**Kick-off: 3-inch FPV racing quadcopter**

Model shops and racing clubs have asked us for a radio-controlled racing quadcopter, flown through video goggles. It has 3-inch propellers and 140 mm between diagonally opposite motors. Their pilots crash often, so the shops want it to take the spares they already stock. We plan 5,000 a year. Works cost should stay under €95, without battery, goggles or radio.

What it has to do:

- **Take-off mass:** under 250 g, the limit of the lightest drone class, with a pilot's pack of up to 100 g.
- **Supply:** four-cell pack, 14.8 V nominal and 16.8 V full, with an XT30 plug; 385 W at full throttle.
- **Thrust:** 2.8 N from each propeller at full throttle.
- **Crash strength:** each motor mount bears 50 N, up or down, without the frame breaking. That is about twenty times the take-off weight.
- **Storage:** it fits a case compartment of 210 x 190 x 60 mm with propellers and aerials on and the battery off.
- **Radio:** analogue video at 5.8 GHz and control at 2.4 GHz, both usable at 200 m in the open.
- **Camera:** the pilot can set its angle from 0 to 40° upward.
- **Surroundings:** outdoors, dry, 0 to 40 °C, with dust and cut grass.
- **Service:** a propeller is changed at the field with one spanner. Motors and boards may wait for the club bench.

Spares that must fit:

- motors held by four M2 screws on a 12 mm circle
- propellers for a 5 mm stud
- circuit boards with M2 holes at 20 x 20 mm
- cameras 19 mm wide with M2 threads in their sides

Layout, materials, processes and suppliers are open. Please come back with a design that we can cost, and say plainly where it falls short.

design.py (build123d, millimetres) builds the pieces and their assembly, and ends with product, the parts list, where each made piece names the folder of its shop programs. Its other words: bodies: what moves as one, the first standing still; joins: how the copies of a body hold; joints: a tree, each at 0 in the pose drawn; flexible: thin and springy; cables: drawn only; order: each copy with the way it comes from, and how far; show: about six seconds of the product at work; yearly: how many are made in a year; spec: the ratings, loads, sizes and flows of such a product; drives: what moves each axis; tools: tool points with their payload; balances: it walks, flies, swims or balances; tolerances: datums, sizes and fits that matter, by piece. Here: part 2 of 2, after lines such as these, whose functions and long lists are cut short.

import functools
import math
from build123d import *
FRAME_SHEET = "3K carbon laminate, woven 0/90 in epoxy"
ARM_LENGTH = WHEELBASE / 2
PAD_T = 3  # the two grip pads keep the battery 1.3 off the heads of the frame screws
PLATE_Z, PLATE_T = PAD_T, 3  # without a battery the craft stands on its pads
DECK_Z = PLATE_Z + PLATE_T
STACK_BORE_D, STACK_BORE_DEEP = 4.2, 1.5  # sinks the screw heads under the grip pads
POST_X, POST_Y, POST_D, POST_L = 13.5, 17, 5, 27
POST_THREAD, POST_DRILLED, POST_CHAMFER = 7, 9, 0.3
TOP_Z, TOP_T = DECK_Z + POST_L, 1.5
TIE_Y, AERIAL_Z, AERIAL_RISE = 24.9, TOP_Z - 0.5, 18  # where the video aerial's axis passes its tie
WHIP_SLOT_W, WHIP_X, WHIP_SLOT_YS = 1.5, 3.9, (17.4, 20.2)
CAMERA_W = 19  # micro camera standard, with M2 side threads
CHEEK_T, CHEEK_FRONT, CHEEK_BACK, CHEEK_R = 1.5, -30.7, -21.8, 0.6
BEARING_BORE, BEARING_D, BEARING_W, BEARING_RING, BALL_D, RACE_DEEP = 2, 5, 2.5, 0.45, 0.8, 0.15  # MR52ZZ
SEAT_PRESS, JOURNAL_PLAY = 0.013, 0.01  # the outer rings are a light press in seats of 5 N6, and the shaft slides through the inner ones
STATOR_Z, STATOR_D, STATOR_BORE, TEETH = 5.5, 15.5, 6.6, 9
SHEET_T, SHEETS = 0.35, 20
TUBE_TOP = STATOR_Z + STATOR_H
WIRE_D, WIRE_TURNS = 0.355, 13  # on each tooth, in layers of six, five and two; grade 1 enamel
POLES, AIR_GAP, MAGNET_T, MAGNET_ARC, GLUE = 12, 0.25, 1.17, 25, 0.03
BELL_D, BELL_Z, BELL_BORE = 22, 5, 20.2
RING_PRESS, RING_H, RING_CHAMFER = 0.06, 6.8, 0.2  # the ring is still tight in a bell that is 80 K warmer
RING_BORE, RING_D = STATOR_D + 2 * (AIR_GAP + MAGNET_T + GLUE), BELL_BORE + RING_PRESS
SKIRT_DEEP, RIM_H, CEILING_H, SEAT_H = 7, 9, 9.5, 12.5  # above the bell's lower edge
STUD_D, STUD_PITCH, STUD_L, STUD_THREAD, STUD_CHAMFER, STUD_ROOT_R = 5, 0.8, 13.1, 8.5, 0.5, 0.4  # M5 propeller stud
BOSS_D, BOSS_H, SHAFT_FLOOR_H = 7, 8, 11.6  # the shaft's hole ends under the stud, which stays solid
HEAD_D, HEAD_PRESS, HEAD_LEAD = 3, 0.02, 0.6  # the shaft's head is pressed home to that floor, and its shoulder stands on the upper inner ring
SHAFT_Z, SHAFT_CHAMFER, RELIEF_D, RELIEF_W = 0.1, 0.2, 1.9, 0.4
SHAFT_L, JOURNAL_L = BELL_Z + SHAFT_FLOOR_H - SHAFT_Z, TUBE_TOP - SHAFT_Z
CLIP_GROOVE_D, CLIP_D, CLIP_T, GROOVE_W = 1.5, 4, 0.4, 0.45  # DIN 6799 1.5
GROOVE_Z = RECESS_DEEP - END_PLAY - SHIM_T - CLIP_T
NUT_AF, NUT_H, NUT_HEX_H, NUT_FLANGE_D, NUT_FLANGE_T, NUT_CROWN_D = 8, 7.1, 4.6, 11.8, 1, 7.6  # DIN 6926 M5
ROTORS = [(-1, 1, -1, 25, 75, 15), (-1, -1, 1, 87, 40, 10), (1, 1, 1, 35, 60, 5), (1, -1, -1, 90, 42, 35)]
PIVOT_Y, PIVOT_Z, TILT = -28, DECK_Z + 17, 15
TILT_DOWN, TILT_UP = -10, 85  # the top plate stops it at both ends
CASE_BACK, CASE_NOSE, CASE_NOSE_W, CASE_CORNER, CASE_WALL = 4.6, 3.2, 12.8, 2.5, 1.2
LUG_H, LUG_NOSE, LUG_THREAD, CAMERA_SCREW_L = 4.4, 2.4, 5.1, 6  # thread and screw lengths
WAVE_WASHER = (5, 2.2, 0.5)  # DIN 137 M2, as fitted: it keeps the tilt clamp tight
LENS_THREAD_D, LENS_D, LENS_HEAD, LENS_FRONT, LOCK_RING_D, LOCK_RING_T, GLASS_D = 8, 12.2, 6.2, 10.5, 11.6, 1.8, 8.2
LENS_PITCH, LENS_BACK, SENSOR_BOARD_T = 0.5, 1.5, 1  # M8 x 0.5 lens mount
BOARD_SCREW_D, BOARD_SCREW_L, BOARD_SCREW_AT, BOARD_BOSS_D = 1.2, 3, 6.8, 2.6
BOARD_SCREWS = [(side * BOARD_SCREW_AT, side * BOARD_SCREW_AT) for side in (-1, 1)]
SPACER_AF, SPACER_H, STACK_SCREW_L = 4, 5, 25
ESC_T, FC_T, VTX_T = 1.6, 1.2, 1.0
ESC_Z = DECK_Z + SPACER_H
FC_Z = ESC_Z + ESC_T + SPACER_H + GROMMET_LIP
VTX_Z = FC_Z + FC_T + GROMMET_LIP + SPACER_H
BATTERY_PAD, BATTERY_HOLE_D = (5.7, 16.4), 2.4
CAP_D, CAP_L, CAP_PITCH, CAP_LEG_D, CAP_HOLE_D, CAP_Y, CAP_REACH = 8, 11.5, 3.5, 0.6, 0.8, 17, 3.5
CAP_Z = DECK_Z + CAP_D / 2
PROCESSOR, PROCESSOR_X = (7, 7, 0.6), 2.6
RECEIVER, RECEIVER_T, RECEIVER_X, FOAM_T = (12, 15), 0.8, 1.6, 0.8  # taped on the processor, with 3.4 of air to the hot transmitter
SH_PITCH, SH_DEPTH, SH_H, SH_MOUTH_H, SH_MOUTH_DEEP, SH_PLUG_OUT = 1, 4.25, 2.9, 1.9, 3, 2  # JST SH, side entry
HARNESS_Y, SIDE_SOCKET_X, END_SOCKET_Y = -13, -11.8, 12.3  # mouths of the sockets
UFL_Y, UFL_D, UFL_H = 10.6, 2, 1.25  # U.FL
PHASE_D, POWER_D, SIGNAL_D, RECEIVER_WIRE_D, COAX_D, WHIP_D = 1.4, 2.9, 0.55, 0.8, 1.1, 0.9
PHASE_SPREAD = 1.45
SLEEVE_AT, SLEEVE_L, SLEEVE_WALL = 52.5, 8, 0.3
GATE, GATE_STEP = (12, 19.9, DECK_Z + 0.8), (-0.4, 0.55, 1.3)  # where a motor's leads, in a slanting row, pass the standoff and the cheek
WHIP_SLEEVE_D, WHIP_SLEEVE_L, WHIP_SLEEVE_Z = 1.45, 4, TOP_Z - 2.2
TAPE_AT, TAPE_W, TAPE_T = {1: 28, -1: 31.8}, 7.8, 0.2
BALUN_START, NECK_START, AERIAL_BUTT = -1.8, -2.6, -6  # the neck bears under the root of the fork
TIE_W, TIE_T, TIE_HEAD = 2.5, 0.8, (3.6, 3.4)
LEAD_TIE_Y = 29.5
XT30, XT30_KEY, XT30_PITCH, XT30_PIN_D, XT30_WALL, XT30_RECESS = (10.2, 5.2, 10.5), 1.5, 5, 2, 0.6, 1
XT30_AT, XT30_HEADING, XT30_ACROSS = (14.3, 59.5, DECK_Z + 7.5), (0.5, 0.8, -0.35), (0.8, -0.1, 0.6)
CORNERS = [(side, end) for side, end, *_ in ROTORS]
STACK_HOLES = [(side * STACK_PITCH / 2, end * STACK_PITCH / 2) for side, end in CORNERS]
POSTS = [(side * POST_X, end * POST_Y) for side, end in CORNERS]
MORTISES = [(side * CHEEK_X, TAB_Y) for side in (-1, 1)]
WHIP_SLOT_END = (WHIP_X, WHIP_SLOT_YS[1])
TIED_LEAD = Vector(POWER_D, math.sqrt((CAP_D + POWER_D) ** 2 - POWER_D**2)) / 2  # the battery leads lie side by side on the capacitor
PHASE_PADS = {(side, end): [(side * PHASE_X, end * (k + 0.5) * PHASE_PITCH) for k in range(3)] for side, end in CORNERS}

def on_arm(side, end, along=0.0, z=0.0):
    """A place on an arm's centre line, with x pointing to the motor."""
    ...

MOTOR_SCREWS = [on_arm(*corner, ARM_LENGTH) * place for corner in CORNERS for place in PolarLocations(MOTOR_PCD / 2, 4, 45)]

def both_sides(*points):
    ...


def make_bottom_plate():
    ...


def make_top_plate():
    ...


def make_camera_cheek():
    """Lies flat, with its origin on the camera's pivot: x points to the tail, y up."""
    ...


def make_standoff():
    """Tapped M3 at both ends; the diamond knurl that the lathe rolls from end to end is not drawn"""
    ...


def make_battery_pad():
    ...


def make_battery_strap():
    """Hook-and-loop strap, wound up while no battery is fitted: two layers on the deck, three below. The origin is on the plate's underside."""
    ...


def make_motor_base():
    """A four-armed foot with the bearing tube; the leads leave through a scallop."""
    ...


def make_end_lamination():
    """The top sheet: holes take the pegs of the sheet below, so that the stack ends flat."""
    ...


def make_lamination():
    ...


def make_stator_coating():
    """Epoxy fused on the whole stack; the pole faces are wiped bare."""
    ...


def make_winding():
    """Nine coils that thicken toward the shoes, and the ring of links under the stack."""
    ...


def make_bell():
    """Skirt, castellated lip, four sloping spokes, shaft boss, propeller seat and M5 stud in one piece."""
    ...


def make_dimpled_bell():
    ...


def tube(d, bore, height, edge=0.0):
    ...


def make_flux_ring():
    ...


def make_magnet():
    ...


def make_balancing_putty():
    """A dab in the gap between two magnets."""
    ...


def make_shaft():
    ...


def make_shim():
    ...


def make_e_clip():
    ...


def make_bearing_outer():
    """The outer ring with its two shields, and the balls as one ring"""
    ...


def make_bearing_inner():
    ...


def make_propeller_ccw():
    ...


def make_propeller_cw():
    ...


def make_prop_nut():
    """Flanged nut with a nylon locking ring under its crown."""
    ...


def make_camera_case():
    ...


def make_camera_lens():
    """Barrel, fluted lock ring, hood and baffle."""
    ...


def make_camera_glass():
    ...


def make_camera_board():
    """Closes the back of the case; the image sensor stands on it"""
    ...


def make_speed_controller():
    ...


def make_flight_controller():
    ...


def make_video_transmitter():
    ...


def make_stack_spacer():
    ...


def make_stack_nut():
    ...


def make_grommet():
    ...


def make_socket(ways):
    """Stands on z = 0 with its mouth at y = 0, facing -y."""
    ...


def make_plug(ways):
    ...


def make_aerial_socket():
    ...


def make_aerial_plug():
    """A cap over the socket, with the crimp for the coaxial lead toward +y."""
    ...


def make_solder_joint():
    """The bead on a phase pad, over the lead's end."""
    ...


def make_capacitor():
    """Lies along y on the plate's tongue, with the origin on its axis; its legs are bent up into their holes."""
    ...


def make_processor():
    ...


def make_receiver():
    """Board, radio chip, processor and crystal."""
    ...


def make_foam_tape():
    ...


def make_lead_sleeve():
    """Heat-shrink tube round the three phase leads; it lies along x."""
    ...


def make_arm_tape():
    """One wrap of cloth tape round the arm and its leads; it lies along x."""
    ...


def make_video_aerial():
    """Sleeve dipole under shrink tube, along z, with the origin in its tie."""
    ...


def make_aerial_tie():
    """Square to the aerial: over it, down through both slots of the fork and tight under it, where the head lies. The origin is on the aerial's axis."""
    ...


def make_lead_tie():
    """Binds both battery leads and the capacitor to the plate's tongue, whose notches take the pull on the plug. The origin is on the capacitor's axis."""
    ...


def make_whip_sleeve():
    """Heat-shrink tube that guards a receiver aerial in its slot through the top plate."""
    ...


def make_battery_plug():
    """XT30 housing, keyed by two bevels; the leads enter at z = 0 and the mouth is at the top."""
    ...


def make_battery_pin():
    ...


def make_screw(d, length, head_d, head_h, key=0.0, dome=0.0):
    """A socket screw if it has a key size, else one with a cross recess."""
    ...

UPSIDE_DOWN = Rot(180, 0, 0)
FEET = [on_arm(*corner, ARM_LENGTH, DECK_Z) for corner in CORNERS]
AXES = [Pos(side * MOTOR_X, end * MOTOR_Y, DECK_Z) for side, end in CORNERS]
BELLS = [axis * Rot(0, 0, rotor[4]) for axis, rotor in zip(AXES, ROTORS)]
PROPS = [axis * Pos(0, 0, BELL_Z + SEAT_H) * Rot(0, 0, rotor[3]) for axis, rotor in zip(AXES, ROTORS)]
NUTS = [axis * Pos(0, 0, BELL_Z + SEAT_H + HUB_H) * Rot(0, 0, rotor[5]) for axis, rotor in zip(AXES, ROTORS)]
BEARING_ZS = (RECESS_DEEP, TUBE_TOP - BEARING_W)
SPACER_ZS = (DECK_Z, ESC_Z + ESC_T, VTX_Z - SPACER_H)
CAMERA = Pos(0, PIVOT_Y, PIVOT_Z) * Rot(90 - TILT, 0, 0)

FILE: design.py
PIVOTS = [Location((side * (CAMERA_W / 2 + CHEEK_T), PIVOT_Y, PIVOT_Z), (0, side * 90, 0)) for side in (-1, 1)]
AERIAL_TIE = Pos(0, TIE_Y, AERIAL_Z) * Rot(AERIAL_RISE, 0, 0)
AERIAL = AERIAL_TIE * Rot(-90, 0, 0)
BATTERY_PLUG = Location(Plane(XT30_AT, x_dir=Vector(XT30_HEADING).cross(Vector(XT30_ACROSS)).cross(Vector(XT30_HEADING)), z_dir=XT30_HEADING))
UFL = Pos(0, UFL_Y, VTX_Z + VTX_T)
RECEIVER_Z = FC_Z + FC_T + PROCESSOR[2] + FOAM_T
LEAD_TIE = Pos(0, LEAD_TIE_Y, CAP_Z)
SOCKETS_8 = [Pos(0, HARNESS_Y, ESC_Z + ESC_T), Pos(0, HARNESS_Y, FC_Z) * Rot(0, 180, 0)]  # speed controller, flight controller
SOCKET_12 = Pos(SIDE_SOCKET_X, 0, FC_Z + FC_T) * Rot(0, 0, -90)
SOCKETS_4 = [
    Pos(0, -END_SOCKET_Y, FC_Z + FC_T),  # flight controller, for the camera
    Pos(0, END_SOCKET_Y, FC_Z + FC_T) * Rot(0, 0, 180),  # flight controller, for the transmitter
    Pos(0, END_SOCKET_Y, VTX_Z) * UPSIDE_DOWN,  # transmitter
    CAMERA * Pos(0, CAMERA_W / 2 - 1 - SH_DEPTH, -CASE_BACK - SENSOR_BOARD_T) * Rot(0, 180, 0),  # camera
]


def at(place, point, heading, body="frame"):
    """A cable's point and heading, given in a piece's own coordinates."""
    origin = (place * Pos(*point)).position
    return [body, list(origin), list(((place * Pos(*(Vector(point) + Vector(heading)))).position - origin).normalized())]


def free(point, heading):
    return at(Location(), point, heading)


def pin(socket, ways, k, leaving, body="frame"):
    """Where the wire of way k leaves or enters a plug."""
    return at(socket, ((k - (ways - 1) / 2) * SH_PITCH, 0.3 - SH_PLUG_OUT, SH_H / 2), (0, -1 if leaving else 1, 0), body)


JACKETS = {"black": "#262626", "red": "#b5382f", "white": "#f4f4f4", "yellow": "#e8c62e"}  # silicone


def cable(d, colour, *through):
    return {"d": d, "finish": f"{JACKETS[colour]} rubber", "through": list(through)}


def phase_lead(side, end, k):
    """From the winding along the arm, inside standoff and spacer, to its pad under the speed controller. Lead 0 lies innermost."""
    arm, across = on_arm(side, end, 0, DECK_Z), side * end * (1 - k) * PHASE_SPREAD
    sleeved, taped, (pad_x, pad_y) = PHASE_D / 2 + 0.1 + SLEEVE_WALL, PHASE_D / 2 + 0.05, PHASE_PADS[side, end][k]
    mirrored = lambda point, heading: free((side * point[0], end * point[1], point[2]), (side * heading[0], end * heading[1], heading[2]))
    gap = (2 - k) * PHASE_SPREAD
    return cable(
        PHASE_D, "black",
        at(arm, (ARM_LENGTH - 5.5, across, STATOR_Z - 1.7), (-0.4, 0, -1)),
        at(arm, (SLEEVE_AT + SLEEVE_L, across, sleeved), (-1, 0, 0)),
        at(arm, (SLEEVE_AT, across, sleeved), (-1, 0, 0)),
        at(arm, (TAPE_AT[end] + TAPE_W + 1, across, taped), (-1, 0, 0)),
        at(arm, (TAPE_AT[end] + 1, across, taped), (-1, 0, 0)),
        mirrored([corner + (2 - k) * step for corner, step in zip(GATE, GATE_STEP)], (-0.85, -0.55, 0.1)),
        mirrored((5.6 - gap, 10.5, DECK_Z + 1.9 + 0.4 * gap), (0, -1, 0)),
        mirrored((10, 6.1 - 1.5 * gap, DECK_Z + 2.9), (1, 0.1, 0.2)),
        free((pad_x - side * 0.3, pad_y - end * 0.9 * (k == 2), ESC_Z - PHASE_D / 2), (side, end * (1.2 if k == 2 else 0.3), 0.4)),
    )


# Supply rails and what they feed
#   Battery, 14.8 V (16.8 full), 26 A at full throttle, held to 30 A on a full pack and in a run-up: XT30 and two 16 AWG leads to the speed controller's tail, with 330 uF across it.
#     Each motor has its own controller, gate driver and six 30 V transistors there, and three 24 AWG silicone leads; 6.5 A rated, held to 7.4 A by way of a shunt each.
#     A sensor beside the transistors cuts the throttle back from 100 C.
#     Back-EMF on the same leads times the commutation, and shorting them brakes: there is no encoder or brake.
#   Battery, 0.35 A: eight-way harness to the flight controller, with plus and ground twice each and four throttle lines.
#   5 V, 2 A, from the flight controller's converter: camera (0.1 A, four ways) and transmitter (0.55 A, four ways).
#   4.6 V, 0.2 A, from that converter or from USB, through a diode each: the flight controller's logic and the receiver (0.03 A, three wires).
#   3.3 V from a regulator on each board: processors, inertial sensor, overlay chip and radio chip.
#   Stop: the radio's arming switch or a lost link cuts all four drives; pulling the XT30 isolates the craft. Such a craft has no fuse.
#   The processors take stock firmware through USB and their test pads; it is no part of this design
cables = [phase_lead(*corner, k) for corner in CORNERS for k in range(3)]
for side, colour, bend in ((1, "red", ((8.9, 48.5, DECK_Z + 10.6), (0.65, 1, 0.05))), (-1, "black", ((4.4, 47, DECK_Z + 8.3), (0.6, 1, -0.1)))):
    on_pad = free((side * BATTERY_PAD[0], BATTERY_PAD[1], ESC_Z + ESC_T + POWER_D / 2), (-0.2 * side, 1, 0.1))
    tied = [at(LEAD_TIE, (side * TIED_LEAD.X, way * TIE_W / 2, TIED_LEAD.Y), (0, 1, 0)) for way in (-1, 1)]
    cables.append(cable(POWER_D, colour, on_pad, *tied, free(*bend), at(BATTERY_PLUG, (side * XT30_PITCH / 2, 0, 0), (0, 0, 1))))
# Slack loops as (y, height over the deck) and heading: either plug comes out alone, and no lead ties the flight controller down
HARNESS_LOOP = [((-16.4, 6.3), (0, -1)), ((-16.5, 3.6), (0, -1)), ((-19.6, 0.7), (-1, 0)), ((-21.9, 2.5), (0, 1)), ((-20, 4.3), (1, 0.1)), ((-17.5, 6.6), (0, 1)), ((-17.4, 9.2), (0.1, 1))]
TRANSMITTER_LOOP = [((23, 15), (1, 0)), ((25.4, 17.4), (0, 1)), ((23, 19.8), (-1, 0))]
CAMERA_LOOP = [((-18.3, 12), (0, -1)), ((-18.5, 8), (0, -1)), ((-20.4, 6), (-1, 0)), ((-22.3, 8), (0, 1))]  # for its whole tilt


def slack(loop, x):
    return [free((x, y, DECK_Z + height), (0, *heading)) for (y, height), heading in loop]


for k, colour in enumerate(("red", "black", "white", "white", "white", "white", "red", "black")):
    cables.append(cable(SIGNAL_D, colour, pin(SOCKETS_8[0], 8, k, True), *slack(HARNESS_LOOP, (k - 3.5) * SH_PITCH), pin(SOCKETS_8[1], 8, 7 - k, False)))
for k, colour in enumerate(("red", "black", "yellow", "white")):
    x = (k - 1.5) * SH_PITCH
    cables.append(cable(SIGNAL_D, colour, pin(SOCKETS_4[1], 4, k, True), *slack(TRANSMITTER_LOOP, -x), pin(SOCKETS_4[2], 4, 3 - k, False)))
    cables.append(cable(SIGNAL_D, colour, pin(SOCKETS_4[0], 4, k, True), *slack(CAMERA_LOOP, x), pin(SOCKETS_4[3], 4, 3 - k, False, "camera")))
for k, colour in enumerate(("white", "red", "black")):
    y = -1.5 - k * SH_PITCH
    cables.append(cable(
        RECEIVER_WIRE_D, colour, pin(SOCKET_12, 12, 7 + k, True), free((-16.1, y + 0.5, VTX_Z - 2.5), (0, 0.25, 1)), free((-13.5, y + 1.1, VTX_Z - 0.2), (1, 0.15, -0.05)),
        free((RECEIVER_X + 1.2 - RECEIVER[0] / 2, y + 1.2 - 0.6 * k, RECEIVER_Z + RECEIVER_T + RECEIVER_WIRE_D / 2), (1, 0, 0)),
    ))
cables.append(cable(COAX_D, "black", at(UFL, (0, 3, 1.65), (0, 1, 0)), at(AERIAL, (0, 0, AERIAL_BUTT), (0, 0, 1))))
WHIP_BENDS = {  # as (x, y, height over the top plate) and heading
    -1: [((-6, 23, 5.7), (-0.5, 0.65, 0.55)), ((-15, 31.7, 10.5), (-0.75, 0.65, 0.1))],
    1: [((9.4, 20.4, 6.5), (0.8, 0, 0.6)), ((16.6, 21.5, 13.5), (0.65, 0.25, 0.7))],
}
for side, bends in WHIP_BENDS.items():
    x, y, z = side * WHIP_X, WHIP_SLOT_YS[1], RECEIVER_Z + RECEIVER_T + WHIP_D / 2
    inside = [free((x, RECEIVER[1] / 2 - 0.8, z), (0, 1, 0)), free((x, END_SOCKET_Y + 1, z), (0, 1, 0)), *[free((x, y, WHIP_SLEEVE_Z + rise), (0, 0, 1)) for rise in (0, WHIP_SLEEVE_L)]]
    cables.append(cable(WHIP_D, "white", *inside, *[free((*point, TOP_Z + TOP_T + height), heading) for (*point, height), heading in bends]))


if __name__ == "__main__":
    cheek, standoff, base, sheet, winding = make_camera_cheek(), make_standoff(), make_motor_base(), make_lamination(), make_winding()
    bell, dimpled, flux_ring, magnet, shaft = make_bell(), make_dimpled_bell(), make_flux_ring(), make_magnet(), make_shaft()
    end_sheet, coating, putty, pad, bead = make_end_lamination(), make_stator_coating(), make_balancing_putty(), make_battery_pad(), make_solder_joint()
    shim, clip, outer, inner, wave_washer = make_shim(), make_e_clip(), make_bearing_outer(), make_bearing_inner(), tube(*WAVE_WASHER)
    ccw, cw, nut, spacer, stack_nut, grommet = make_propeller_ccw(), make_propeller_cw(), make_prop_nut(), make_stack_spacer(), make_stack_nut(), make_grommet()
    sleeve, whip_sleeve, tape, battery_pin = make_lead_sleeve(), make_whip_sleeve(), make_arm_tape(), make_battery_pin()
    socket_4, plug_4, socket_8, plug_8 = make_socket(4), make_plug(4), make_socket(8), make_plug(8)
    top_screw, bottom_screw = make_screw(3, 6, 5.7, 1.65, 2, 1.35), make_screw(3, 8, 5.7, 1.65, 2, 1.35)
    motor_screw, stack_screw, camera_screw = make_screw(2, 5, 3.8, 2, 1.5), make_screw(2, STACK_SCREW_L, 3.5, 1.3, 1.3, 0.9), make_screw(2, CAMERA_SCREW_L, 4, 1.6, 0, 0.9)
    board_screw = make_screw(BOARD_SCREW_D, BOARD_SCREW_L, 2.2, 0.6)
    assembly = Compound(children=[
        Pos(0, 0, PLATE_Z) * make_bottom_plate(),  # Bottom plate-1
        Pos(0, 0, TOP_Z) * make_top_plate(),  # Top plate-1
        *[Location(Plane.YZ.shift_origin((0, PIVOT_Y, PIVOT_Z))) * Pos(0, 0, x - CHEEK_T / 2) * cheek for x, _ in MORTISES],  # Camera cheek
        *[Pos(x, y, DECK_Z) * standoff for x, y in POSTS],  # Standoff
        *[Pos(x, y, TOP_Z + TOP_T) * top_screw for x, y in POSTS],  # Top screw
        *[Pos(x, y, PLATE_Z) * UPSIDE_DOWN * bottom_screw for x, y in POSTS],  # Bottom screw
        *[Rot(0, 0, angle) * pad for angle in (0, 180)],  # Battery pad
        Pos(0, 0, PLATE_Z) * make_battery_strap(),  # Battery strap-1
        *[foot * base for foot in FEET],  # Motor base
        *[Pos(0, 0, PLATE_Z) * place * UPSIDE_DOWN * motor_screw for place in MOTOR_SCREWS],  # Motor screw
        *[foot * Pos(0, 0, STATOR_Z + k * SHEET_T) * sheet for foot in FEET for k in range(SHEETS - 1)],  # Lamination
        *[foot * Pos(0, 0, TUBE_TOP - SHEET_T) * end_sheet for foot in FEET],  # End lamination
        *[foot * Pos(0, 0, STATOR_Z) * coating for foot in FEET],  # Stator coating
        *[foot * Pos(0, 0, STATOR_Z) * winding for foot in FEET],  # Winding
        *[foot * Pos(0, 0, z) * outer for foot in FEET for z in BEARING_ZS],  # Bearing outer ring
        *[place * Pos(0, 0, z) * inner for place in BELLS for z in BEARING_ZS],  # Bearing inner ring
        *[place * Pos(0, 0, BELL_Z) * dimpled for place in BELLS[:2]],  # Dimpled bell
        *[place * Pos(0, 0, BELL_Z) * bell for place in BELLS[2:]],  # Bell
        *[place * Pos(0, 0, BELL_Z + SKIRT_DEEP - RING_H) * flux_ring for place in BELLS],  # Flux ring
        *[place * Pos(0, 0, STATOR_Z) * Rot(0, 0, 360 * k / POLES) * magnet for place in BELLS for k in range(POLES)],  # Magnet
        *[place * Pos(0, 0, STATOR_Z) * Rot(0, 0, 180 / POLES) * putty for place in BELLS],  # Balancing putty
        *[place * Pos(0, 0, SHAFT_Z) * shaft for place in BELLS],  # Shaft
        *[place * Pos(0, 0, GROOVE_Z + CLIP_T) * shim for place in BELLS],  # Shim
        *[axis * Pos(0, 0, GROOVE_Z) * clip for axis in AXES],  # E-clip
        *[place * cw for place, rotor in zip(PROPS, ROTORS) if rotor[2] < 0],  # Propeller CW
        *[place * ccw for place, rotor in zip(PROPS, ROTORS) if rotor[2] > 0],  # Propeller CCW
        *[place * nut for place in NUTS[:2]],  # Black prop nut
        *[place * nut for place in NUTS[2:]],  # Bright prop nut
        *[on_arm(*corner, SLEEVE_AT, DECK_Z) * sleeve for corner in CORNERS],  # Lead sleeve
        *[on_arm(side, end, TAPE_AT[end], DECK_Z) * tape for side, end in CORNERS],  # Arm tape
        CAMERA * make_camera_case(),  # Camera case-1
        CAMERA * make_camera_lens(),  # Camera lens-1
        CAMERA * Pos(0, 0, LENS_FRONT) * make_camera_glass(),  # Camera glass-1
        CAMERA * Pos(0, 0, -CASE_BACK) * make_camera_board(),  # Camera board-1
        *[CAMERA * Pos(x, y, -CASE_BACK - SENSOR_BOARD_T) * UPSIDE_DOWN * board_screw for x, y in BOARD_SCREWS],  # Sensor board screw
        *[place * wave_washer for place in PIVOTS],  # Camera washer
        *[place * Pos(0, 0, WAVE_WASHER[2]) * camera_screw for place in PIVOTS],  # Camera screw
        *[Pos(x, y, PLATE_Z + STACK_BORE_DEEP) * UPSIDE_DOWN * stack_screw for x, y in STACK_HOLES],  # Stack screw
        *[Pos(x, y, z) * spacer for z in SPACER_ZS for x, y in STACK_HOLES],  # Stack spacer
        *[Pos(x, y, FC_Z) * grommet for x, y in STACK_HOLES],  # Grommet
        *[Pos(x, y, VTX_Z + VTX_T) * stack_nut for x, y in STACK_HOLES],  # Stack nut
        Pos(0, 0, ESC_Z) * make_speed_controller(),  # Speed controller-1
        Pos(0, 0, FC_Z) * make_flight_controller(),  # Flight controller-1
        Pos(0, 0, VTX_Z) * make_video_transmitter(),  # Video transmitter-1
        *[Pos(x, y, ESC_Z + ESC_T) * bead for pads in PHASE_PADS.values() for x, y in pads],  # Solder joint
        Pos(0, CAP_Y, CAP_Z) * make_capacitor(),  # Capacitor-1
        Pos(PROCESSOR_X, 0, FC_Z + FC_T) * make_processor(),  # Processor-1
        Pos(PROCESSOR_X, 0, RECEIVER_Z - FOAM_T) * make_foam_tape(),  # Foam tape-1
        Pos(RECEIVER_X, 0, RECEIVER_Z) * make_receiver(),  # Receiver-1
        *[place * socket_8 for place in SOCKETS_8],  # Harness socket
        *[place * plug_8 for place in SOCKETS_8],  # Harness plug
        *[place * socket_4 for place in SOCKETS_4],  # Video socket
        *[place * plug_4 for place in SOCKETS_4],  # Video plug
        SOCKET_12 * make_socket(12),  # Receiver socket-1
        SOCKET_12 * make_plug(12),  # Receiver plug-1
        UFL * make_aerial_socket(),  # Aerial socket-1
        UFL * make_aerial_plug(),  # Aerial plug-1
        AERIAL * make_video_aerial(),  # Video aerial-1
        AERIAL_TIE * make_aerial_tie(),  # Aerial tie-1
        *[Pos(x, y, WHIP_SLEEVE_Z) * whip_sleeve for x, y in both_sides(WHIP_SLOT_END)],  # Whip sleeve
        LEAD_TIE * make_lead_tie(),  # Lead tie-1
        BATTERY_PLUG * make_battery_plug(),  # Battery plug-1
        *[BATTERY_PLUG * Pos(side * XT30_PITCH / 2, 0, 0) * battery_pin for side in (-1, 1)],  # Battery pin
    ])


# ================================================================ product
def copies(piece, count, group=0):
    """The names of the group's copies, where each group has count of them."""
    return [f"{piece}-{group * count + k + 1}" for k in range(count)]


def thread(d, pitch, start, end, male=False):
    return {"male": male, "d": d, "pitch": pitch, "from": list(start), "to": list(end)}


def put(names, way=None, travel=40):
    step = {"put": [names] if isinstance(names, str) else names}
    return step | {"from": list(way), "travel": travel} if way else step


def outward(place):
    """The way out of a socket's mouth."""
    return at(place, (0, 0, 0), (0, -1, 0))[2]


UP, DOWN = (0, 0, 1), (0, 0, -1)
NAMES = ["rear right", "front right", "rear left", "front left"]
BELL_COPIES = copies("Dimpled bell", 2) + copies("Bell", 2)
PROP_COPIES = ["Propeller CW-1", "Propeller CCW-1", "Propeller CCW-2", "Propeller CW-2"]
NUT_COPIES = copies("Black prop nut", 2) + copies("Bright prop nut", 2)
CAMERA_UNIT = ["Camera case-1", "Camera lens-1", "Camera glass-1", "Camera board-1", *copies("Sensor board screw", 2)]
CARBON, PURPLE = "#2b2b2d plastic", "#8c55c0 anodised aluminium"
BEARING, CAMERA_NAME, XT30_NAME = "ball bearing MR52ZZ 2 x 5 x 2.5", "micro FPV camera 19 mm with 2.1 mm lens, 5 V 0.5 W", "XT30 male battery plug, 30 A"
STUD = [thread(STUD_D, STUD_PITCH, (0, 0, SEAT_H + STUD_L), (0, 0, SEAT_H + STUD_L - STUD_THREAD), True)]
LOCK_NUT = {"bought": "DIN6926 M5 flanged nylon-insert nut, in aluminium", "material": "aluminium 7075-T6", "threads": [thread(STUD_D, STUD_PITCH, (0, 0, 0), (0, 0, NUT_H - 0.4))]}
BELL_FITS = {"features": [{"at": [HEAD_D / 2, 0, (BOSS_H + SHAFT_FLOOR_H) / 2], "size": "H6"}, {"at": [BELL_BORE / 2, 0, SKIRT_DEEP / 2], "size": "H7"}]}

bodies, joins, joints, drives, order = {"frame": ["Bottom plate-1"]}, [], [], [], []
locked = []
for n, name in enumerate(NAMES):
    one = lambda piece: f"{piece}-{n + 1}"
    sheets, magnets = [*copies("Lamination", SHEETS - 1, n), one("End lamination")], copies("Magnet", POLES, n)
    outers, inners = copies("Bearing outer ring", 2, n), copies("Bearing inner ring", 2, n)
    bodies[f"{name} rotor"] = [BELL_COPIES[n], one("Flux ring"), *magnets, one("Balancing putty"), one("Shaft"), one("Shim"), one("E-clip"), *inners, PROP_COPIES[n], NUT_COPIES[n]]
    # The outer rings go in with a film of retaining compound, which keeps them from creeping in a hot tube
    joins += [[copy, one("Motor base"), "glue"] for copy in sheets] + [[copy, one("Motor base"), "press"] for copy in outers]
    joins += [[copy, one("Flux ring"), "glue"] for copy in (*magnets, one("Balancing putty"))]
    joins += [[one("Stator coating"), sheets[-1], "glue"], [one("Winding"), one("Stator coating"), "glue"]]
    joins += [[one("Flux ring"), BELL_COPIES[n], "press"], [one("Shaft"), BELL_COPIES[n], "press"], [one("E-clip"), one("Shaft"), "snap"]]
    joins += [[one("Arm tape"), "Bottom plate-1", "glue"]]
    locked += [[screw, one("Motor base")] for screw in copies("Motor screw", 4, n)]
    locked += [[one("Top screw"), one("Standoff")], [one("Bottom screw"), one("Standoff")]]
    joints.append({"name": name, "type": "hinge", "on": "frame", "moves": f"{name} rotor", "at": list((AXES[n] * Pos(0, 0, STATOR_Z)).position), "axis": [0, 0, ROTORS[n][2]]})
    drives.append({"joint": name, "by": [one("Winding"), magnets[0]], "rated": 0.023, "peak": 0.026, "speed": 33000 * 6})  # 3.8 mN m/A, less 0.5 A of idle current
    order += [
        {"group": f"{name} bell", "steps": [
            put(BELL_COPIES[n]), put(one("Shaft"), DOWN, 20), put(one("Flux ring"), DOWN, 20), put(magnets, DOWN, 12), {"put": [one("Balancing putty")], "in_place": "poured"},
        ]},
        # The die stacks the sheets as it blanks them; the stack is then coated and wound
        {"group": f"{name} stator", "steps": [
            put(sheets[0]), *[put(copy, UP, 2) for copy in sheets[1:]], {"put": [one("Stator coating")], "in_place": "poured"}, {"put": [one("Winding")], "in_place": "wound"},
        ]},
        {"group": f"{name} motor", "steps": [
            put(one("Motor base")), put([outers[0], inners[0]], DOWN, 8), put([outers[1], inners[1]], UP, 8),
            put(f"@{name} stator", UP, 12), put(f"@{name} bell", UP, 20), put(one("Shim"), DOWN, 6),
            {"put": [one("E-clip")], "path": [[-1.7, 0, 0], [0, 0, -6]]},
        ]},
    ]
bodies["camera"] = [*CAMERA_UNIT, "Video socket-4", "Video plug-4", *copies("Camera screw", 2), *copies("Camera washer", 2)]
joints.append({
    "name": "camera tilt", "type": "hinge", "on": "frame", "moves": "camera", "at": [0, PIVOT_Y, PIVOT_Z], "axis": [-1, 0, 0],
    "range": [TILT_DOWN - TILT, TILT_UP - TILT], "holds_by": ["Camera case-1", "Camera cheek-1"],
})
joins += [[*pair, "glue"] for pair in locked]  # removable thread-locking compound, in metal threads only
joins += [
    *[[pad, "Bottom plate-1", "glue"] for pad in copies("Battery pad", 2)], ["Battery strap-1", "Bottom plate-1", "tie"],
    *[[copy, "Speed controller-1", "solder"] for copy in ("Capacitor-1", *copies("Solder joint", 12))], ["Processor-1", "Flight controller-1", "solder"],
    ["Camera glass-1", "Camera lens-1", "glue"], ["Foam tape-1", "Processor-1", "glue"], ["Receiver-1", "Foam tape-1", "glue"],
    ["Harness socket-1", "Speed controller-1", "solder"], ["Harness socket-2", "Flight controller-1", "solder"], ["Receiver socket-1", "Flight controller-1", "solder"],
    ["Video socket-1", "Flight controller-1", "solder"], ["Video socket-2", "Flight controller-1", "solder"],
    ["Video socket-3", "Video transmitter-1", "solder"], ["Video socket-4", "Camera board-1", "solder"], ["Aerial socket-1", "Video transmitter-1", "solder"],
    # Plugs hold by the friction of their ribs and contacts, and pull out by hand
    *[[f"{kind} plug-{k + 1}", f"{kind} socket-{k + 1}", "press"] for kind, count in (("Harness", 2), ("Video", 4), ("Receiver", 1), ("Aerial", 1)) for k in range(count)],
    ["Aerial tie-1", "Top plate-1", "tie"], ["Aerial tie-1", "Video aerial-1", "tie"], ["Lead tie-1", "Bottom plate-1", "tie"], ["Lead tie-1", "Capacitor-1", "tie"],
]

order += [
    {"group": "speed controller", "steps": [put("Speed controller-1"), put("Harness socket-1", UP, 8), put("Capacitor-1", DOWN, 12), put("Harness plug-1", outward(SOCKETS_8[0]), 8)]},
    {"group": "flight controller", "steps": [
        put("Flight controller-1"), put(["Processor-1", "Receiver socket-1", "Video socket-1", "Video socket-2"], UP, 8), put("Harness socket-2", DOWN, 8),
        put(copies("Grommet", 4), UP, 8), put("Foam tape-1", UP, 8), put("Receiver-1", UP, 8),
    ]},
    {"group": "transmitter", "steps": [put("Video transmitter-1"), put("Aerial socket-1", UP, 8), put("Video socket-3", DOWN, 8)]},
    {"group": "camera", "steps": [
        put(CAMERA_UNIT), put("Video socket-4", at(CAMERA, (0, 0, 0), DOWN)[2], 8), put("Video plug-4", outward(SOCKETS_4[3]), 16),
        *[put(f"Camera {piece}-{k}", (side, 0, 0), 8) for k, side in ((1, -1), (2, 1)) for piece in ("cheek", "washer", "screw")],
    ]},
    put("Bottom plate-1"), put(copies("Stack screw", 4), DOWN), put(copies("Stack spacer", 4, 0), UP),
    *[put(f"@{name} motor", UP) for name in NAMES], put(copies("Motor screw", 16), DOWN, 10),
    {"put": copies("Lead sleeve", 4), "in_place": "threaded"},
    {"put": ["Battery strap-1"], "in_place": "wound"}, put("@speed controller", UP),
    put(copies("Solder joint", 12), UP, 4), {"put": copies("Arm tape", 4), "in_place": "wound"},
    put(["Battery plug-1", *copies("Battery pin", 2)], UP), {"put": ["Lead tie-1"], "in_place": "tied"},
    put(copies("Stack spacer", 4, 1), UP), put("@flight controller", UP), put("Harness plug-2", outward(SOCKETS_8[1]), 4),
    put(copies("Stack spacer", 4, 2), UP), put("@transmitter", UP), put(copies("Stack nut", 4), UP, 10),
    put("Receiver plug-1", outward(SOCKET_12), 10), *[put(f"Video plug-{k + 1}", outward(SOCKETS_4[k]), 4) for k in range(3)], put("Aerial plug-1", UP, 8),
    put("@camera", UP), put(copies("Standoff", 4), UP), put(copies("Bottom screw", 4), DOWN, 12),
    put("Top plate-1", UP), put(copies("Top screw", 4), UP, 12), {"put": copies("Whip sleeve", 2), "in_place": "threaded"},
    # The aerial has hung on its lead since its plug went on, and is now laid into the fork
    put("Video aerial-1", at(AERIAL, (0, 0, 0), UP)[2], 20), {"put": ["Aerial tie-1"], "in_place": "tied"}, put(copies("Battery pad", 2), DOWN, 8),
    put(PROP_COPIES, UP, 20), put(NUT_COPIES, UP, 12),
]

product = {
    "name": "140 mm 3-inch FPV racing quadcopter",
    "yearly": 5000,
    "pieces": {
        "Bottom plate": {"folder": "bottom_plate", "material": "phenolic laminate", "stand_in_for": FRAME_SHEET, "finish": CARBON},
        "Top plate": {"folder": "top_plate", "material": "phenolic laminate", "stand_in_for": FRAME_SHEET, "finish": CARBON},
        "Camera cheek": {"folder": "camera_cheek", "material": "phenolic laminate", "stand_in_for": FRAME_SHEET, "finish": CARBON},
        "Standoff": {"folder": "standoff", "material": "aluminium 6061-T6", "finish": PURPLE,
                     "threads": [thread(3, 0.5, (0, 0, 0), (0, 0, POST_THREAD)), thread(3, 0.5, (0, 0, POST_L), (0, 0, POST_L - POST_THREAD))]},
        "Top screw": {"bought": "ISO7380 M3x6", "finish": "blackened steel"},
        "Bottom screw": {"bought": "ISO7380 M3x8", "finish": "blackened steel"},
        "Battery pad": {"folder": "battery_pad", "material": "rubber NR", "finish": "black rubber"},
        "Battery strap": {"bought": "hook-and-loop battery strap 10 x 160", "material": "fabric", "finish": "black fabric", "grams": 1.0},
        "Motor base": {"folder": "motor_base", "material": "aluminium 6061-T6", "finish": PURPLE},
        "Motor screw": {"bought": "ISO4762 M2x5", "finish": "blackened steel"},
        "Lamination": {"folder": "lamination", "material": "electrical steel M270-35A", "finish": "steel"},
        "End lamination": {"folder": "end_lamination", "material": "electrical steel M270-35A", "finish": "steel"},
        # Only the powder is bought: it is sprayed on the hot stack, where it fuses
        "Stator coating": {"bought": "insulating epoxy resin powder, class F, 0.12 thick", "material": "resin", "finish": "#5b7f3c paint", "grams": 0.14},
        # Only the wire is bought: it is wound on the stack and varnished, and is drawn as solid coils
        "Winding": {"bought": f"motor winding of enamelled copper wire {WIRE_D}, nine coils of {WIRE_TURNS} turns in delta, 2500 rpm/V, 14.8 V 150 W", "material": "copper", "finish": "copper", "grams": 2.4},
        "Bearing outer ring": {"bought": BEARING, "material": "steel", "finish": "steel", "grams": 0.15},
        "Bearing inner ring": {"bought": BEARING, "material": "steel", "finish": "steel", "grams": 0.06},
        "Dimpled bell": {"folder": "dimpled_bell", "material": "aluminium 7075-T6", "finish": PURPLE, "threads": STUD},
        "Bell": {"folder": "bell", "material": "aluminium 7075-T6", "finish": PURPLE, "threads": STUD},
        "Flux ring": {"folder": "flux_ring", "material": "mild steel S235", "finish": "nickel steel"},
        "Magnet": {"bought": "neodymium arc magnet N52SH 7 x 3.8 x 1.2, nickel plated", "material": "steel", "finish": "nickel", "grams": 0.23},
        "Balancing putty": {"bought": "two-part epoxy resin putty for balancing", "material": "resin", "finish": "#3f6fb5 paint", "grams": 0.01},
        "Shaft": {"folder": "shaft", "material": "stainless steel 420", "finish": "stainless steel"},
        "Shim": {"bought": "brass shim washer 2 x 3.2 x 0.2", "material": "brass", "finish": "brass"},
        "E-clip": {"bought": "DIN6799 1.5", "finish": "blackened steel"},
        "Propeller CW": {"folder": "propeller_cw", "material": "PC", "finish": "#0c94b4 clear plastic"},
        "Propeller CCW": {"folder": "propeller_ccw", "material": "PC", "finish": "#0c94b4 clear plastic"},
        # All four threads are right-handed: the nylon ring's 0.2 N m holds seven times the motor's peak torque.
        "Black prop nut": LOCK_NUT | {"finish": "#1c1c1c anodised aluminium"},
        "Bright prop nut": LOCK_NUT | {"finish": "#c9ccd0 anodised aluminium"},
        "Lead sleeve": {"bought": "heat-shrink tube 4.8, polyolefin", "material": "rubber", "finish": "black rubber", "grams": 0.05},
        "Arm tape": {"bought": "acetate cloth tape 8 wide, self-adhesive", "material": "fabric", "finish": "black fabric", "grams": 0.04},
        "Camera case": {"bought": CAMERA_NAME, "material": "ABS", "finish": "#38383a plastic", "grams": 1.6,
                        "threads": [thread(2, 0.4, (side * CAMERA_W / 2, 0, 0), (side * (CAMERA_W / 2 - LUG_THREAD), 0, 0)) for side in (-1, 1)]
                        + [thread(BOARD_SCREW_D, 0.25, (x, y, -CASE_BACK), (x, y, BOARD_SCREW_L - CASE_BACK)) for x, y in BOARD_SCREWS]
                        + [thread(LENS_THREAD_D, LENS_PITCH, (0, 0, CASE_NOSE), (0, 0, -LUG_H / 2))]},
        "Camera lens": {"bought": CAMERA_NAME, "material": "aluminium", "finish": "#1c1c1c anodised aluminium", "grams": 2.2,
                        "threads": [thread(LENS_THREAD_D, LENS_PITCH, (0, 0, CASE_NOSE), (0, 0, -LENS_BACK), True)]},
        "Camera glass": {"bought": CAMERA_NAME, "material": "glass", "finish": "#2e2858 clear glass", "grams": 0.2},
        "Camera board": {"bought": CAMERA_NAME, "material": "FR4", "finish": "black plastic", "grams": 1.3},
        "Sensor board screw": {"bought": CAMERA_NAME, "material": "steel", "finish": "blackened steel", "grams": 0.04,
                               "threads": [thread(BOARD_SCREW_D, 0.25, (0, 0, 0), (0, 0, -BOARD_SCREW_L), True)]},
        "Camera screw": {"bought": f"ISO7045 M2x{CAMERA_SCREW_L}", "finish": "stainless steel"},
        "Camera washer": {"bought": "DIN137 M2", "finish": "blackened steel"},
        "Stack screw": {"bought": f"button head socket screw M2 x {STACK_SCREW_L}, fully threaded", "material": "steel", "finish": "blackened steel",
                        "threads": [thread(2, 0.4, (0, 0, 0), (0, 0, -STACK_SCREW_L), True)]},
        "Stack spacer": {"bought": "nylon hexagon spacer M2 x 5, tapped through", "material": "PA6", "finish": "black plastic", "threads": [thread(2, 0.4, (0, 0, 0), (0, 0, SPACER_H))]},
        "Grommet": {"bought": "silicone damping grommet M2 for a 3 mm hole", "material": "silicone", "finish": "black rubber"},
        "Stack nut": {"bought": "nylon hexagon nut M2", "material": "PA6", "finish": "black plastic", "threads": [thread(2, 0.4, (0, 0, 0), (0, 0, 1.6))]},
        "Speed controller": {"folder": "speed_controller", "material": "FR4", "finish": "black plastic"},
        "Flight controller": {"folder": "flight_controller", "material": "FR4", "finish": "black plastic"},
        "Video transmitter": {"folder": "video_transmitter", "material": "FR4", "finish": "black plastic"},
        "Solder joint": {"bought": "lead-free solder SAC305", "material": "tin", "finish": "tin", "grams": 0.03},
        "Processor": {"bought": "microcontroller STM32F411CEU6, QFN-48 7 x 7", "material": "epoxy", "finish": "black plastic", "grams": 0.1},
        "Capacitor": {"bought": "low-ESR electrolytic capacitor 330 uF 25 V, 8 x 11.5", "material": "aluminium", "finish": "black plastic", "grams": 1.0},
        "Foam tape": {"bought": "double-sided foam tape 0.8", "material": "foam", "finish": "grey foam"},
        "Receiver": {"bought": "2.4 GHz serial radio receiver with two aerials, 5 V 0.15 W", "material": "FR4", "finish": "#1f5f3a plastic", "grams": 1.4},
        "Harness socket": {"bought": "JST SH socket, 8 ways, side entry", "material": "PA6", "finish": "#e9e2cc plastic"},
        "Harness plug": {"bought": "JST SH plug, 8 ways", "material": "PA6", "finish": "white plastic"},
        "Video socket": {"bought": "JST SH socket, 4 ways, side entry", "material": "PA6", "finish": "#e9e2cc plastic"},
        "Video plug": {"bought": "JST SH plug, 4 ways", "material": "PA6", "finish": "white plastic"},
        "Receiver socket": {"bought": "JST SH socket, 12 ways, side entry", "material": "PA6", "finish": "#e9e2cc plastic"},
        "Receiver plug": {"bought": "JST SH plug, 12 ways", "material": "PA6", "finish": "#f1ecdc plastic"},
        "Aerial socket": {"bought": "U.FL coaxial socket", "material": "brass", "finish": "brass"},
        "Aerial plug": {"bought": "U.FL coaxial plug", "material": "brass", "finish": "brass"},
        "Video aerial": {"bought": "5.8 GHz sleeve dipole aerial", "material": "PVC", "finish": "#2a2a2a plastic", "grams": 1.2},
        "Aerial tie": {"bought": "nylon cable tie 2.5", "material": "PA6", "finish": "white plastic", "flexible": True},
        "Whip sleeve": {"bought": "heat-shrink tube 1.6, polyolefin", "material": "rubber", "finish": "black rubber", "grams": 0.01},
        "Lead tie": {"bought": "nylon cable tie 2.5", "material": "PA6", "finish": "black plastic", "flexible": True},
        "Battery plug": {"bought": XT30_NAME, "material": "PA6", "finish": "#f0bb45 plastic", "grams": 0.4},
        "Battery pin": {"bought": XT30_NAME, "material": "brass", "finish": "brass", "grams": 0.3},
    },
    # The motor's press fits: each band counts from the size as drawn, the flux ring's before plating
    "tolerances": {
        "Bell": BELL_FITS,
        "Dimpled bell": BELL_FITS,
        "Shaft": {"features": [{"at": [(HEAD_D + HEAD_PRESS) / 2, 0, (JOURNAL_L + SHAFT_L) / 2], "size": "h5"}]},
        "Flux ring": {"features": [{"at": [RING_D / 2, 0, RING_H / 2], "size": "h7"}]},
        "Motor base": {"features": [{"at": [(BEARING_D - SEAT_PRESS) / 2, 0, z + BEARING_W / 2], "size": "H6"} for z in BEARING_ZS]},
    },
    "bodies": bodies,
    "joins": joins,
    "joints": joints,
    "drives": drives,
    # The payload is the pilot's battery, which the strap draws up against both pads
    "tools": [{"on": "Battery strap-1", "at": [0, 0, PLATE_Z - PAD_T], "payload_kg": 0.1}],
    "balances": True,
    "cables": cables,
    "order": order,
    "show": [
        {"move": {"camera tilt": 22}, "seconds": 0.8},
        {"move": {"camera tilt": -15}, "seconds": 0.8},
        {"move": {"camera tilt": 0, **{name: 360 for name in NAMES}}, "seconds": 1.4},
        {"move": {name: 3600 for name in NAMES}, "seconds": 3, "steady": True},
    ],
    "spec": {"grams": 143, "volts": 14.8, "watts": 385, "loads": [{"on": PROP_COPIES[0], "newtons": 2.8, "way": list(UP)}]},  # full thrust, alike on all four arms
}
